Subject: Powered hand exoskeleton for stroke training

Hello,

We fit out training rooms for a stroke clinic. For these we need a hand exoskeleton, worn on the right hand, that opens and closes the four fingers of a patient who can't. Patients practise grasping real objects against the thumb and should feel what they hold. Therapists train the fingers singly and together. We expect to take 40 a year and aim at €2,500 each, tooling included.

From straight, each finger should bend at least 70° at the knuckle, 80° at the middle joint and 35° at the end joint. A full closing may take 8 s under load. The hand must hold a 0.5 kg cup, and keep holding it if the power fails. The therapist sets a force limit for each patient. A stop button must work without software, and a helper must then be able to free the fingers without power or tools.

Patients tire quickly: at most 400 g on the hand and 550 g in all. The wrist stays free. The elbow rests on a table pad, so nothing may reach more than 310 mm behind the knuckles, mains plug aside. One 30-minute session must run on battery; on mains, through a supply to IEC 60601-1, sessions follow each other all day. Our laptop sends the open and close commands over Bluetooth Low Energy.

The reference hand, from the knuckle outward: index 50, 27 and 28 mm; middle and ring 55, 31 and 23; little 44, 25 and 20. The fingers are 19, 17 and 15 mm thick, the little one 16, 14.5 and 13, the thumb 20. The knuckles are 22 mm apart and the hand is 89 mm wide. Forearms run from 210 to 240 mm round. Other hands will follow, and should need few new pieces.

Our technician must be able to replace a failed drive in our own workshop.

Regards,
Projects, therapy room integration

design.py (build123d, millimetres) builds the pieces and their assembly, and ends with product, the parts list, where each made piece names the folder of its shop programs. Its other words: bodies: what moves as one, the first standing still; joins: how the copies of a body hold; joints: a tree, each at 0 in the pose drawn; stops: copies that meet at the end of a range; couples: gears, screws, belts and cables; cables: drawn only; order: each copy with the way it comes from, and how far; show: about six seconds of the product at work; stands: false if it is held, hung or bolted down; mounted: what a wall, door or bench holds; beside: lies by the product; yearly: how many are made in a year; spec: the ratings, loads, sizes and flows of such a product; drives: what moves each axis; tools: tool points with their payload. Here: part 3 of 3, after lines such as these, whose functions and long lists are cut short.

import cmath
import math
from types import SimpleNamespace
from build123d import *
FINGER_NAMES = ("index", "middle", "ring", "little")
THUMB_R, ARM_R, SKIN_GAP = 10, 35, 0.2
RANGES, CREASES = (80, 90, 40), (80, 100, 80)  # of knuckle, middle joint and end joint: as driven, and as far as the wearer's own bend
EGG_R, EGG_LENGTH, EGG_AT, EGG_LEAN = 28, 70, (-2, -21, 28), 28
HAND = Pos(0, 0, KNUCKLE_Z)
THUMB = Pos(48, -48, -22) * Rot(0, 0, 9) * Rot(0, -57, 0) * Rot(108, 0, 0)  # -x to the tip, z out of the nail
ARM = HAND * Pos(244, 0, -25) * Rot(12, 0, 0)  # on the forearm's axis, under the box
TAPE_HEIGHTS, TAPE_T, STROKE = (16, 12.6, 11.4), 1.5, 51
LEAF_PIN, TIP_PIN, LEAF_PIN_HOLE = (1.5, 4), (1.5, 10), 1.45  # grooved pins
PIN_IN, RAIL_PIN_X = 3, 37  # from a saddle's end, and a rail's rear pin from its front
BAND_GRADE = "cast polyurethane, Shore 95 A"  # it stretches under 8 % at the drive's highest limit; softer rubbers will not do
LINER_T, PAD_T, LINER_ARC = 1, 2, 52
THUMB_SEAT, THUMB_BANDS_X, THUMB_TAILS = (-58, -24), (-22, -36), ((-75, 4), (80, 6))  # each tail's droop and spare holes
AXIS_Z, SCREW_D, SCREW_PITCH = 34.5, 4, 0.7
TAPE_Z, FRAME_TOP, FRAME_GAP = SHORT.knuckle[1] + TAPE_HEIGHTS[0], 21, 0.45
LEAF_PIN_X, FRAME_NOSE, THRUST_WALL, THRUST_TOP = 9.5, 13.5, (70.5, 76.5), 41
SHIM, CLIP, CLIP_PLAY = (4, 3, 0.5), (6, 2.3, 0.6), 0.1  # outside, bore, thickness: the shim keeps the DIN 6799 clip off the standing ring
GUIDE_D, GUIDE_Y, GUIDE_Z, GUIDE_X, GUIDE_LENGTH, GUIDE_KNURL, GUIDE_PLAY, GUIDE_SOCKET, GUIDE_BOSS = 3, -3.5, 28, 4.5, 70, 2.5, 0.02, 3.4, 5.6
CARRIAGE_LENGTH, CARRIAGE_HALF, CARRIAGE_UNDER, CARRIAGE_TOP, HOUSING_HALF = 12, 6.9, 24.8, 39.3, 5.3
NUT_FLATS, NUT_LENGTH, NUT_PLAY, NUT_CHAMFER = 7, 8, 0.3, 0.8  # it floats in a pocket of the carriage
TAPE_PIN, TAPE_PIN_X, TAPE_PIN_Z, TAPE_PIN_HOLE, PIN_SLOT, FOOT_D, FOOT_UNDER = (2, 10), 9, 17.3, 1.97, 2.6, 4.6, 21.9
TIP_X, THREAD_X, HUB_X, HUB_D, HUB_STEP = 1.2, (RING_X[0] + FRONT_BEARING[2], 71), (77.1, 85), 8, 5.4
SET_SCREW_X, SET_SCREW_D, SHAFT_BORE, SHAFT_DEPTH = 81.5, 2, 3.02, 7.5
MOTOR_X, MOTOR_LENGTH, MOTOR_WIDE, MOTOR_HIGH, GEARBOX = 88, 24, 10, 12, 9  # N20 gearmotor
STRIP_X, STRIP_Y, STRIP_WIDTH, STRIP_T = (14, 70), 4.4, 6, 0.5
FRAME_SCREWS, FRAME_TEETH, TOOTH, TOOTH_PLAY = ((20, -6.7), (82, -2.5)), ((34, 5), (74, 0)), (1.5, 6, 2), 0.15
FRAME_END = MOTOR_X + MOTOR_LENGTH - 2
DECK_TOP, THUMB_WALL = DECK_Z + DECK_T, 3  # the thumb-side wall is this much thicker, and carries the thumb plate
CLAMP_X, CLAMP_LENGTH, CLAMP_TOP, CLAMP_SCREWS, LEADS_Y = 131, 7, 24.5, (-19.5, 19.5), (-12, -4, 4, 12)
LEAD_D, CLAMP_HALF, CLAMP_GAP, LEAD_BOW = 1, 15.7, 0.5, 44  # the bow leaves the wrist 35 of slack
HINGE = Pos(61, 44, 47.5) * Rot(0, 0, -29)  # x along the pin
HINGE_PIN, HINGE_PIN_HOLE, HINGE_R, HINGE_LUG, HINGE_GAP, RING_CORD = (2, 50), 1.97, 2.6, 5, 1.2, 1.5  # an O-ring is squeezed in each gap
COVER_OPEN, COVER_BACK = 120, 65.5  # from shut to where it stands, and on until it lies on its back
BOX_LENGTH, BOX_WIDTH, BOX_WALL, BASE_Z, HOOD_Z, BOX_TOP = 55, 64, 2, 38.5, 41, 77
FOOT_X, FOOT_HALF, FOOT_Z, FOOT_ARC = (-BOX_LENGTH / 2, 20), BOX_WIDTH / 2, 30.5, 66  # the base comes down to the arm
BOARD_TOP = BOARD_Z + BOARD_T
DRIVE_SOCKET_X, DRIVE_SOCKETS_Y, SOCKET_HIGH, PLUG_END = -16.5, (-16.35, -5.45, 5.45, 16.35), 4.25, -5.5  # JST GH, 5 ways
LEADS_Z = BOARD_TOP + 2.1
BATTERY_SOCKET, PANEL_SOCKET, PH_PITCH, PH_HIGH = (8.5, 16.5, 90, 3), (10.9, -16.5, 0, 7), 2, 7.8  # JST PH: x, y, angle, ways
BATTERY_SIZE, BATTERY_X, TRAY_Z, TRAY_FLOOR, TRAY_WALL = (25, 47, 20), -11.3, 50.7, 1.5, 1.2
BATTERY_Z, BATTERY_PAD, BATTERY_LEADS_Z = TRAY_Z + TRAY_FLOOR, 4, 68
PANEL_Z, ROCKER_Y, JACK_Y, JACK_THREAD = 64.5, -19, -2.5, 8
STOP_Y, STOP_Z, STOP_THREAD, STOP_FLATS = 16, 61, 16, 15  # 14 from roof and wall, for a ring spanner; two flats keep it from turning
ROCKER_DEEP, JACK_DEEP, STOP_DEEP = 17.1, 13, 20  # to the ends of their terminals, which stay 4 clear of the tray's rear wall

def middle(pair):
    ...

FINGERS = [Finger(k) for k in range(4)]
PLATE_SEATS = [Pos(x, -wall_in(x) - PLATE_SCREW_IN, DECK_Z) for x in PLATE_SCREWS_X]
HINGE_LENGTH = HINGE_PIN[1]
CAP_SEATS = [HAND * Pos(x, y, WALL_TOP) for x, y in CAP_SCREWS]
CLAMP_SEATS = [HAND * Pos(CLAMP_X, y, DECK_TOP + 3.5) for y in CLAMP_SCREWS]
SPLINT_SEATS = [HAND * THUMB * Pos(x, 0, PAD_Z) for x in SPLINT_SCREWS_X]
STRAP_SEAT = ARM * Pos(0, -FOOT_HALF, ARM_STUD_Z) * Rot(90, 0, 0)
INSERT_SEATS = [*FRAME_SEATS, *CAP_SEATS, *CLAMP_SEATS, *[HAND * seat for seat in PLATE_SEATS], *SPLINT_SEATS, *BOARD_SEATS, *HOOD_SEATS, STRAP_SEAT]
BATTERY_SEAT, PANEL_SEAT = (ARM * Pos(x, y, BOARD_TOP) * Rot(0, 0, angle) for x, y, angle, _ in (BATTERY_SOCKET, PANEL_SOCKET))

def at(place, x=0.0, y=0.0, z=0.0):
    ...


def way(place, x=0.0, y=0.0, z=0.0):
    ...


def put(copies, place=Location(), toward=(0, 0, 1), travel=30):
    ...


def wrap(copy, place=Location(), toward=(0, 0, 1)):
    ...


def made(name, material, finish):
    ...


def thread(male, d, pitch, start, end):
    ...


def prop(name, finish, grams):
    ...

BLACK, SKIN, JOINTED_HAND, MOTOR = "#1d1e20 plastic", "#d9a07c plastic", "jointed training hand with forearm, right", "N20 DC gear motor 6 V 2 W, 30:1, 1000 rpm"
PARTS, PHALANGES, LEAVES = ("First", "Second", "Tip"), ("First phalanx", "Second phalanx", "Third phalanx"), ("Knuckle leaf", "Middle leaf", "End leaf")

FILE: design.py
# The pieces that a finger has in a size of its own
OWN = {"index": [*PHALANGES, *LEAVES, "First saddle", "Second saddle", *[f"{part} band" for part in PARTS]],
       "little": [*PHALANGES, *LEAVES, *[f"{part} {kind}" for part in PARTS for kind in ("saddle", "band", "liner")]]}
sized = lambda finger, kind: f"{finger.capitalize()} {kind.lower()}" if kind in OWN.get(finger, ()) else kind
all_sizes = lambda kind: list(dict.fromkeys(sized(finger, own) for finger in FINGER_NAMES for own in OWN["little"] if own.endswith(kind)))
PRINTS = ("Deck", "Motor cap", "Cover", "Cable clamp", "Lead clip", "Drive frame", "Carriage", *all_sizes("saddle"), "Thumb plate", "Thumb splint", "Box base", "Box hood", "Battery tray")
pieces = {
    "Hand": prop(JOINTED_HAND, SKIN, 110),
    **{sized(finger, kind): prop(JOINTED_HAND, SKIN, round(grams * (0.6 if finger == "little" else 1), 1))
       for finger in FINGER_NAMES for kind, grams in zip(PHALANGES, (2, 1, 0.6))},
    "Egg": {"bought": "wooden egg 56 x 70", "prop": True, "finish": "#d9b062 paint", "material": "pine", "grams": 55},
    **{name: made(name, "PA12", BLACK) for name in PRINTS},
    **{name: {**made(name, "rubber", "black rubber"), "grade": BAND_GRADE} for name in (*all_sizes("band"), "Thumb band", "Thumb tip band", "Palm strap", "Wrist strap", "Arm strap")},
    **{name: made(name, "rubber", "black rubber") for name in ("Clamp pad", "Sill pad")},
    **{name: made(name, "foam", "dark grey foam") for name in (*all_sizes("liner"), "Thumb liner", "Box liner", "Battery pad", "Motor pad")},
    **{name: {**made(name, "rubber", "black rubber"), "grade": "skin-safe silicone, Shore 30 A, self-adhesive"} for name in ("Tip liner", "Little tip liner")},
    "Deck liner": made("Deck liner", "foam", "grey foam"),
    **{name: {**made(name, "stainless spring steel 301", "stainless steel"), "flexible": True} for name in all_sizes("leaf")},
    **{name: made(name, "stainless steel 304", "stainless steel") for name in ("Strap plate", "Guide tube")},

    "Drive nut": {**made("Drive nut", "brass C360", "brass"), "threads": [thread(False, SCREW_D, SCREW_PITCH, (0, 0, -NUT_LENGTH / 2), (0, 0, NUT_LENGTH / 2))]},
    "Lead screw": {**made("Lead screw", "stainless steel 303", "stainless steel"), "threads": [
        thread(True, SCREW_D, SCREW_PITCH, (0, 0, THREAD_X[0]), (0, 0, THREAD_X[1])),
        thread(False, SET_SCREW_D, 0.4, (-HUB_D / 2, 0, SET_SCREW_X), (-SHAFT_BORE / 2, 0, SET_SCREW_X))]},
    "Controller board": made("Controller board", "FR4", "green"),
    "Gearmotor": {"bought": MOTOR, "finish": "steel", "material": "steel", "grams": 9},
    "Motor shaft": {"bought": MOTOR, "finish": "steel", "material": "steel", "grams": 0.7},
    "Position strip": {"bought": "membrane potentiometer 10 k, self-adhesive, supplied to length: 52 mm travel", "finish": "grey plastic", "material": "PET", "grams": 0.3},
    "Wiper": {"bought": "collared ball plunger 3 x 5, acetal ball, 0.8 mm stroke, 2 N", "finish": "stainless steel", "material": "stainless steel 303", "grams": 0.2},
    **{name: {"bought": "BEARING 683"} for name in ("Front outer ring", "Front inner ring")},
    **{name: {"bought": "BEARING 684"} for name in ("Rear outer ring", "Rear inner ring")},
    **{name: made(name, "stainless steel 303", "stainless steel") for name in ("Guide rod", "Hinge pin")},
    **{name: {"bought": f"half-length grooved pin {d} x {length}, hardened", "finish": "stainless steel", "material": "stainless steel 420", "grams": grams}
       for name, d, length, grams in (("Leaf pin", *LEAF_PIN, 0.06), ("Tip pin", *TIP_PIN, 0.14), ("Tape pin", *TAPE_PIN, 0.25))},
    "Friction ring": {"bought": f"ORING {HINGE_PIN[0]}x{RING_CORD}"}, "Clip": {"bought": f"DIN6799 {CLIP[1]}", "finish": "blackened steel"},
    "Shim": {"bought": "precision shim ring 3 x 4 x 0.5", "finish": "stainless steel", "material": "stainless steel 304"},
    "Set screw": {"bought": "ISO4026 M2x3"}, "Insert": {"bought": "INSERT M2.5x4"},
    **{name: {"bought": size, "finish": "blackened steel"} for name, size in (
        ("Countersunk screw", "ISO10642 M2.5x8"), ("Plate screw", "ISO10642 M2.5x16"), ("Cap screw", "ISO10642 M2.5x20"),
        ("Pan screw", "ISO7045 M2.5x8"), ("Splint screw", "ISO7045 M2.5x10"))},
    "Short screw": {"bought": "ISO7045 M2.5x6"},
    "Battery": {"bought": "lithium polymer pack 2S 7.4 V 1100 mAh 3 C, with protection and balancing board and 10 k thermistor", "finish": "blue plastic", "material": "PET", "grams": 45},
    "Power switch": {"bought": "rocker switch 15 x 21, snap-in, 6 A", "finish": "black plastic", "material": "PA6", "grams": 4},
    "Charging socket": {"bought": "JACK 5.5x2.1"},
    "Stop button": {"bought": "latching low-head stop switch M16 with flats, two normally closed contacts, 24 V 3 A", "finish": "red plastic", "material": "PA6", "grams": 11,
                    "threads": [thread(True, STOP_THREAD, 1, (0, 0, 0), (0, 0, -8))]},
    "Socket nut": {"bought": "panel nut M8 x 1", "finish": "steel", "material": "steel", "threads": [thread(False, JACK_THREAD, 1, (0, 0, 0), (0, 0, 2))]},
    "Button nut": {"bought": "panel nut M16 x 1", "finish": "steel", "material": "steel", "threads": [thread(False, STOP_THREAD, 1, (0, 0, 0), (0, 0, 2.5))]},
    **{name: {"bought": part, "finish": "white plastic", "material": "PA6", "grams": 0.2} for name, part in (
        ("Drive socket", "JST SM05B-GHS-TB socket, 5 ways, 1 A"), ("Drive plug", "JST GHR-05V-S latching plug, 5 ways, 1 A"),
        ("Battery socket", "JST B3B-PH-K socket, 3 ways, 2 A"), ("Battery plug", "JST PHR-3 plug, 3 ways, 2 A"),
        ("Panel socket", "JST B7B-PH-K socket, 7 ways, 2 A"), ("Panel plug", "JST PHR-7 plug, 7 ways, 2 A"))},
}

bodies = {"frame": ["Hand-1", "Deck-1"], "cover": ["Cover-1"], "egg": ["Egg-1"]}
joints = [{"name": "cover", "type": "hinge", "on": "frame", "moves": "cover", "at": at(HAND * HINGE, HINGE_LENGTH / 2), "axis": way(HINGE, x=1),
           "range": [-COVER_BACK, COVER_OPEN], "holds_by": ["Friction ring-1", "Cover-1"]},
          {"name": "egg", "type": "slide", "on": "frame", "moves": "egg", "at": list(EGG_AT), "axis": [0, 1, 0], "range": [0, 120], "loose": True}]
stops = [{"joint": "cover", "at": -COVER_BACK, "between": ["Cover-1", "Motor cap-1"]}, {"joint": "cover", "at": COVER_OPEN, "between": ["Cover-1", "Drive frame-1"]}]
SOCKETS = [*[f"Drive socket-{f.n}" for f in FINGERS], "Battery socket-1", "Panel socket-1"]
ROOF_PADS = [f"Motor pad-{4 + f.n}" for f in FINGERS]
# A band's or strap's "snap" is a hole over a stud or hook, and its "clamp" is its pull round the limb; liners and pads are self-adhesive
# An insert's "press" is a knurl set hot; a plug's is its contacts' grip, and on the drive plugs a latch
joins = [["Deck liner-1", "Deck-1", "glue"], ["Hinge pin-1", "Motor cap-1", "press"],
         ["Clamp pad-1", "Cable clamp-1", "glue"], ["Sill pad-1", "Box base-1", "glue"], *[[pad, "Motor cap-1", "glue"] for pad in ROOF_PADS],
         *[[strap, other, how] for strap in ("Palm strap-1", "Wrist strap-1") for other, how in (("Deck-1", "snap"), ("Hand-1", "clamp"))],
         ["Thumb liner-1", "Thumb splint-1", "glue"], ["Box liner-1", "Box base-1", "glue"], ["Arm strap-1", "Hand-1", "clamp"],
         ["Battery pad-1", "Box hood-1", "glue"], ["Power switch-1", "Box hood-1", "snap"],
         *[[copy, "Thumb splint-1", "snap"] for copy in ("Thumb band-1", "Thumb tip band-1")],
         *[[socket, "Controller board-1", "solder"] for socket in SOCKETS], *[[socket.replace("socket", "plug"), socket, "press"] for socket in SOCKETS]]
INSERT_HOSTS = [*[f"Drive frame-{f.n}" for f in FINGERS for _ in FRAME_SCREWS], *["Deck-1"] * len(CAP_SEATS + CLAMP_SEATS),
                *["Thumb plate-1"] * len(PLATE_SEATS + SPLINT_SEATS), *["Box base-1"] * 4, *["Box hood-1"] * 4, "Box base-1"]
joins += [[f"Insert-{k + 1}", host, "press"] for k, host in enumerate(INSERT_HOSTS)]


def inserts(host):
    return [put(f"Insert-{k + 1}", seat, travel=8) for k, seat in enumerate(INSERT_SEATS) if INSERT_HOSTS[k] == host]


def station(body, place, point, direction):
    return [body, at(place, *point), way(place, *direction)]


UP, DOWN, REARWARD, FORWARD = (0, 0, 1), (0, 0, -1), (1, 0, 0), (-1, 0, 0)
couples, drives, tools, tapes, unit_groups, wearer, bands = [], [], [], [], [], ["Hand-1"], []
for f in FINGERS:
    n, name, axis, ahead = f.n, f.name, way(f.plane, y=-1), way(f.plane, x=-1)
    own = lambda *kinds: [f"{sized(name, kind)}-{[sized(other, kind) for other in FINGER_NAMES[:n]].count(sized(name, kind))}" for kind in kinds]
    leaves, pins = own(*LEAVES), [*[f"Leaf pin-{5 * n - 4 + k}" for k in range(5)], *own("Tip pin")]
    carriers = ["frame", f"{name} first", f"{name} second", f"{name} tip"]
    wearer += own(*PHALANGES)
    bands += [wrap(copy, place) for copy, place in zip(own("First band", "Second band", "Tip band"), f.bands)]
    bodies.update({
        f"{name} screw": own("Lead screw", "Motor shaft", "Set screw", "Clip", "Shim", "Front inner ring", "Rear inner ring"),
        f"{name} carriage": own("Carriage", "Drive nut", "Tape pin", "Wiper"),
        carriers[1]: own("First phalanx", "First saddle", "First liner", "First band") + pins[1:3] + leaves[1:2],
        carriers[2]: own("Second phalanx", "Second saddle", "Second liner", "Second band") + pins[3:5] + leaves[2:],
        carriers[3]: own("Third phalanx", "Tip saddle", "Tip liner", "Tip band") + pins[5:]})
    f.open, f.shut = -f.size.pushed, STROKE - f.size.pushed
    joints += [
        {"name": name, "type": "slide", "on": "frame", "moves": f"{name} carriage", "at": at(f.carriage, CARRIAGE_LENGTH / 2, GUIDE_Y, GUIDE_Z), "axis": ahead, "range": [f.open, f.shut]},
        {"name": f"{name} screw", "type": "hinge", "on": "frame", "moves": f"{name} screw", "at": at(f.on_axis(THRUST_WALL[1] - 2)), "axis": ahead}]
    couples.append({"follows": f"{name} screw", "drive": name, "ratio": -360 / SCREW_PITCH, "between": own("Lead screw", "Drive nut")})
    # The leaves bend about the wearer's own joints. These share the tape's stroke as the finger and what it holds allow; here they keep one ratio
    for k, joint in enumerate(("knuckle", "middle joint", "end joint")):
        joints.append({"name": f"{name} {joint}", "type": "hinge", "on": carriers[k], "moves": carriers[k + 1], "at": at(f.joints[k]), "axis": axis,
                       "range": [-f.bends[k], RANGES[k] - f.bends[k]], "flexes": leaves[k]})
        couples.append({"follows": f"{name} {joint}", "drive": name, "ratio": RANGES[k] / STROKE, "cable": True})
    # The push tape is a flat push-pull cable, bought cut and punched: 143.5, 158.5, 158.5 and 135.5 from pin to pin. Its strips are alike, with a hole for the tip's pin
    # and a slot in which the carriage's pin can go 5.2 forward. As the finger bends, the outer strips draw ahead, so that pin pushes the lowest strip
    # and pulls the uppermost, and either presses the whole pack into the bends. The pack is drawn as one strand
    mouths = [station(body, track, (x, 0, 0), FORWARD)
              for body, (track, rear, front), guided in zip(carriers, f.tracks, (0, f.size.tube, 0, 0)) for x in (rear + guided, front)]
    tapes.append({"d": TAPE_T, "finish": "stainless steel", "through": [
        station(f"{name} carriage", f.carriage, (TAPE_PIN_X - TAPE_PIN[0] / 2, 0, TAPE_Z), FORWARD), *mouths[1:-1],
        station(carriers[3], f.tracks[3][0], (TIP_PIN[0] / 2 - PIN_IN, 0, 0), FORWARD)]})
    stops += [{"joint": name, "at": end, "between": own("Carriage", "Drive frame")} for end in (f.open, f.shut)]
    # 13.6 N mm at the highest limit, 0.47 A, through a greased thread of 31 % and a greased guide of 79 %; 11 mm/s free, 6.9 at rated force
    drives.append({"joint": name, "by": own("Gearmotor", "Motor shaft"), "rated": 30, "peak": 30, "speed": 10})
    tools.append({"on": own("Second saddle")[0], "at": at(f.bands[1], z=-f.girth.radii[1]), "payload_kg": 0.45})
    joins += [[*own(a, b), how] for a, b, how in (
        ("Tape pin", "Carriage", "press"), ("Wiper", "Carriage", "press"), ("Position strip", "Drive frame", "glue"), ("Guide rod", "Drive frame", "glue"),
        ("Front outer ring", "Drive frame", "press"), ("Motor pad", "Drive frame", "glue"), ("Rear inner ring", "Lead screw", "press"),
        *[(f"{part} liner", f"{part} saddle", "glue") for part in PARTS], *[(f"{part} band", f"{part} saddle", "snap") for part in PARTS],
        *[(f"{part} band", bone, "clamp") for part, bone in zip(PARTS, PHALANGES)])]
    hosts = own("Drive frame", "First saddle", "Second saddle", "Tip saddle")
    joins += [[pin, hosts[(k + 1) // 2], "press"] for k, pin in enumerate(pins)]
    saddles = hosts[1:]
    if f.size.tube:
        guide, saddles[0] = f"Guide tube-{n - 1}", f"@{name} rail"
        bodies[carriers[1]].append(guide)
        joins.append([guide, hosts[1], "glue"])
        unit_groups.append({"group": f"{name} rail", "steps": [{"put": [hosts[1]]}, put(guide, f.tracks[1][0], REARWARD, 15)]})
    # Each leaf is slid into the inner piece and pinned; the outer saddle is then slid over it and pinned
    chain = []
    for k, part in enumerate(PARTS):
        inner, outer = f.tracks[k][0], f.tracks[k + 1][0]
        chain += [put(leaves[k], inner, FORWARD, 30), put(pins[2 * k], inner, UP, 8), put(saddles[k], outer, FORWARD, 35 + f.size.tube), put(pins[2 * k + 1], outer, UP, 10),
                  put(own(f"{part} liner"), f.joints[k], DOWN, 10)]
    unit_groups += [
        {"group": f"{name} carriage", "steps": [{"put": own("Carriage")}, put(own("Drive nut"), f.plane, UP, 12), put(own("Wiper"), f.plane, DOWN, 8)]},
        # The rear bearing is pressed on by its inner ring before the screw goes in
        {"group": f"{name} spindle", "steps": [{"put": own("Lead screw")}, put(own("Rear outer ring", "Rear inner ring"), f.plane, FORWARD, 80)]},
        # The greased tape is pushed in from the fingertip, and caught by the tip's pin and the carriage's
        {"group": f"{name} unit", "steps": [
            {"put": own("Drive frame")}, *inserts(f"Drive frame-{n}"), put(own("Position strip", "Motor pad"), f.plane),
            put(own("Front outer ring", "Front inner ring"), f.plane, FORWARD, 12), *chain[:2],
            put(f"@{name} carriage", f.plane, UP, 25), put(own("Guide rod"), f.plane, FORWARD, 75),
            put(f"@{name} spindle", f.plane, REARWARD, 110), put(own("Shim"), f.plane, FORWARD, 10), put(own("Clip"), f.plane, UP, 10),
            put(own("Gearmotor", "Motor shaft"), f.plane, REARWARD, 40), put(own("Set screw"), f.plane, UP, 10),
            *chain[2:], put(own("Tape pin"), f.plane, DOWN, 12)]}]

order = [
    {"put": wearer}, *unit_groups,
    {"group": "cap", "steps": [{"put": ["Motor cap-1"]}, put(ROOF_PADS, toward=DOWN, travel=20)]},
    {"group": "clamp", "steps": [{"put": ["Cable clamp-1"]}, put("Clamp pad-1", toward=DOWN, travel=10)]},
    {"group": "thumb plate", "steps": [{"put": ["Thumb plate-1"]}, *inserts("Thumb plate-1")]},
    {"group": "splint", "steps": [{"put": ["Thumb splint-1"]}, put("Thumb liner-1", THUMB, DOWN, 15)]},
    {"group": "hand unit", "steps": [
        {"put": ["Deck-1"]}, *inserts("Deck-1"), *[put(f"@{f.name} unit", travel=120) for f in FINGERS],
        put([f"Countersunk screw-{k}" for k in range(1, 9)], toward=DOWN, travel=12), put("Deck liner-1", toward=DOWN, travel=10),
        put("@cap"), put(["Cap screw-1", "Cap screw-2"]), put("Cover-1"),
        put(["Friction ring-1", "Friction ring-2"], HINGE, (0, -1, 1), 10), put("Hinge pin-1", HINGE, (1, 0, 0), 55),
        put("@clamp"), put(["Pan screw-1", "Pan screw-2"])]},
    {"group": "hood", "steps": [
        {"put": ["Box hood-1"]}, *inserts("Box hood-1"), put("Battery pad-1", ARM, DOWN, 40),
        *[step for part, its_nut in (("Stop button-1", "Button nut-1"), ("Charging socket-1", "Socket nut-1")) for step in (
            put(part, ARM, (1, 0, 0)), {"put": [its_nut], "path": [[STOP_DEEP * v for v in way(ARM, x=-1)], [40 * v for v in way(ARM, z=-1)]]})],
        put("Power switch-1", ARM, (1, 0, 0))]},
    {"group": "board", "steps": [{"put": ["Controller board-1"]}, put(SOCKETS, ARM, travel=10), put([f"Drive plug-{f.n}" for f in FINGERS], ARM, FORWARD, 6)]},
    {"group": "box", "steps": [
        {"put": ["Box base-1"]}, *inserts("Box base-1"), put("Sill pad-1", ARM), put("@board", ARM), put(["Short screw-1", "Short screw-2"], ARM),
        put("Battery tray-1", ARM), put(["Pan screw-3", "Pan screw-4"], ARM), put("Battery-1", ARM),
        put(["Battery plug-1", "Panel plug-1"], ARM), put("@hood", ARM, travel=45),
        put([f"Countersunk screw-{k}" for k in range(9, 13)], ARM, DOWN), put("Box liner-1", ARM, DOWN),
        wrap("Arm strap-1", STRAP_SEAT), put("Strap plate-1", STRAP_SEAT), put("Short screw-3", STRAP_SEAT)]},
    put("@hand unit", toward=(-1, 0, 1.2), travel=100), wrap("Palm strap-1", toward=(0, -1, 0)), wrap("Wrist strap-1", toward=(0, -1, 0)), *bands,
    put("@thumb plate", toward=(0, -1, 0)), put([f"Plate screw-{k + 1}" for k in range(len(PLATE_SEATS))]),
    put("@splint", THUMB), put(["Splint screw-1", "Splint screw-2"], THUMB), wrap("Thumb band-1", THUMB), wrap("Thumb tip band-1", THUMB),
    put("@box", ARM, (1, 0, 0), 130),
    put("Egg-1", toward=(0, 1, 0), travel=120), put("Lead clip-1")]


def lead(d, colour, *points):
    return {"d": d, "finish": f"{colour} plastic", "through": [station("frame", *point) for point in points]}


# Rails
#   7.4 V, 1.8 A with all drives at rated force, which is the highest limit: battery > F1, 3 A > Q1 > power switch. The pack lasts 36 min at rated force, 73 at half.
#   9 V, 2.5 A from a medical adapter (IEC 60601-1): charging socket > D2 > power switch. It turns Q1 off and runs the drives for as long as it is plugged in.
#   Charging, also during a session: charging socket > D1 > charger U5 (8.4 V, 0.25 A, watches the pack's thermistor) > F1 > battery.
#   3.3 V, 0.15 A: U1, behind the power switch, for the radio controller U3, the latch U4 and the four position strips.
#   6 V, 1.9 A at most: U2, behind the stop button, for four bridges of 4 A transistors, Q2 to Q17, with their gate drivers U6 to U9.
# The comparators in U10 chop each bridge at a limit that the controller sets for the patient, from 0.17 to 0.47 A. It reads each motor's current
# and the battery, so that it opens the hand before the pack runs out.
# Each drive has one five-way plug, J1 to J4: two motor leads from its bridge, and a white three-core ribbon from its strip to an analogue input.
# The battery and its thermistor have three leads to J5; charging socket, power switch and stop button have seven to J6.
# One contact of the stop button opens the 6 V converter's feed. The other clears U4; U4 then holds the converter off until a new start command.
# The lead screws lock themselves, so there are no brakes; after a stop a finger is freed by pulling its three tails off their hooks.
cables = [*tapes]
for f, clamp_y, socket_y in zip(FINGERS, LEADS_Y, DRIVE_SOCKETS_Y):
    for colour, start, shift, arch in (("red", [(MOTOR_X + MOTOR_LENGTH + 1.5, 0, AXIS_Z - 4)], -2.3, 15 + f.n),
                                       ("black" if f.n % 2 else "red", [(MOTOR_X + MOTOR_LENGTH + 1.5, 0, AXIS_Z + 4)], 2.3, 17 + f.n),
                                       ("white", [(STRIP_X[1], STRIP_Y - 1, FRAME_TOP + 0.6), (THRUST_WALL[1], STRIP_Y - 1, FRAME_TOP + 1), (MOTOR_X, STRIP_Y - 2, FRAME_TOP + 1), (FRAME_END, 0, FRAME_TOP + 1)], 0, 23 + 2 * f.n)):
        cables.append(lead(LEAD_D, colour, *[(f.plane, point, (1, 0, 0)) for point in start],
                           *[(HAND, (CLAMP_X + x, clamp_y + shift, DECK_TOP + LEAD_D / 2), (1, 0, 0)) for x in (-CLAMP_LENGTH / 2, CLAMP_LENGTH / 2)],
                           (HAND, (148, clamp_y + shift + LEAD_BOW / 3, arch + 3), (1, 1.3, 0.1)), (HAND, (167, clamp_y + 1.5 * shift + LEAD_BOW - 8, arch), (1, 0, -0.1)),
                           (HAND, (192, socket_y + 1.5 * shift + 1, 15 + arch / 4), (1, -1.6, 0)),
                           *[(ARM, (x, socket_y + shift, LEADS_Z), (1, 0, 0)) for x in (FOOT_X[0] - 2, DRIVE_SOCKET_X + PLUG_END)]))

# The panel's leads are 75 to 100 long and lie folded over the board, so that they are plugged in with the hood lifted clear
FOLD_Z, FOLD_R, BOX_LEAD_D, PANEL_X = (49.4, 56), 3.3, 1.1, BOX_LENGTH / 2
RIGHT, LEFT = (0, 1, 0), (0, -1, 0)
STOP_LUGS = [(PANEL_X - STOP_DEEP, STOP_Y + y, STOP_Z + z) for y, z in ((-3, -3), (-3, 3), (3, 3), (3, -3))]
ROCKER_TABS = [(PANEL_X - ROCKER_DEEP, ROCKER_Y + y, PANEL_Z) for y in (3.5, -3.5)]
JACK_LUGS = [(PANEL_X - JACK_DEEP, JACK_Y + y, PANEL_Z) for y in (2, -2)]
PANEL_LEADS = zip(("red", "yellow", "yellow", "red", "red", "black", "red"), (*STOP_LUGS[:3], *ROCKER_TABS, *JACK_LUGS))
for k, (colour, end) in enumerate(PANEL_LEADS):
    x, y, (low, high), turn = PANEL_SOCKET[0] + (k - 3) * PH_PITCH, PANEL_SOCKET[1], FOLD_Z, 1.5
    fold = [((x, y, BOARD_TOP + PH_HIGH), UP), ((x, y + FOLD_R, high + 0.7), RIGHT), ((x, y + 2 * FOLD_R, middle(FOLD_Z) + 0.3), DOWN), ((x, y + 3 * FOLD_R + 0.3, low), RIGHT),
            ((x, turn, low), RIGHT), ((x, turn + FOLD_R, middle(FOLD_Z)), UP)]
    if k < 3:
        rise = [((x, turn, high), LEFT), ((x, -5, high), LEFT), ((x, -9 - k, 60 + k), UP), ((x - k / 2, -4, max(end[2], 63) + 1.5 * k), RIGHT),
                ((end[0] - 1.2 * k - 1, end[1] - 5, end[2] + 1.5 * k), RIGHT), (end, (0.5, 1, 0))]
    else:
        rise = [((x, turn + FOLD_R, 69), UP), ((x, turn, 69 + FOLD_R), LEFT)] if k < 5 else [((x, turn + FOLD_R, 65), UP), ((x - 1, turn + 1, 72), (-0.5, -1, 0.3))]
        rise += [((end[0] - 0.5, end[1] + 0.5, end[2] + 3.5), DOWN), (end, DOWN)]
    cables.append(lead(BOX_LEAD_D, colour, *[(ARM, *point) for point in fold + rise]))
cables.append(lead(BOX_LEAD_D, "red", (ARM, ROCKER_TABS[0], UP), (ARM, (8, -8, 71.5), RIGHT), (ARM, (6, 16, 69), (0, 1, -0.3)), (ARM, (6, 24, 62), DOWN), (ARM, STOP_LUGS[3], (0.4, -1, 0))))
for k, colour in enumerate(("red", "white", "black")):
    y = BATTERY_SIZE[1] / 2 - 1.5 - 1.4 * k
    cables.append(lead(BOX_LEAD_D, colour, (ARM, (BATTERY_X + BATTERY_SIZE[0] / 2, y, BATTERY_LEADS_Z), (1, 0, 0)), (ARM, (BATTERY_SOCKET[0] + 1.2 * k, 27.5, 62), DOWN),
                       (ARM, (BATTERY_SOCKET[0] + 0.6 * k, 22, 56.8), LEFT), (BATTERY_SEAT, ((k - 1) * PH_PITCH, 0, PH_HIGH), DOWN)))

OPEN, REST = {f.name: f.open for f in FINGERS}, {f.name: 0 for f in FINGERS}
GRIP = dict(zip(FINGER_NAMES, (5.9, 13.2, 19.3, 20.4)))
product = {
    "name": "Hand rehabilitation exoskeleton",
    "yearly": 40,
    "pieces": pieces, "bodies": bodies, "joins": joins, "joints": joints, "stops": stops, "couples": couples,
    "drives": drives, "tools": tools,
    "cables": cables,
    "order": order,
    "show": [{"move": {**OPEN, "cover": COVER_OPEN}, "seconds": 2}, {"move": GRIP, "seconds": 3.4}, {"move": {**REST, "cover": 0}, "seconds": 2.1}],
    "stands": False, "mounted": ["Hand-1"], "beside": ["Lead clip-1"],
    "spec": {"grams": 480,
             "volts": 7.4, "watts": 13,
             "loads": [{"on": "Thumb splint-1", "newtons": 27, "way": way(THUMB, z=1), "at": at(HAND * THUMB, THUMB_BANDS_X[1] - 13, 0, THUMB_R + LINER_T)}]},
}
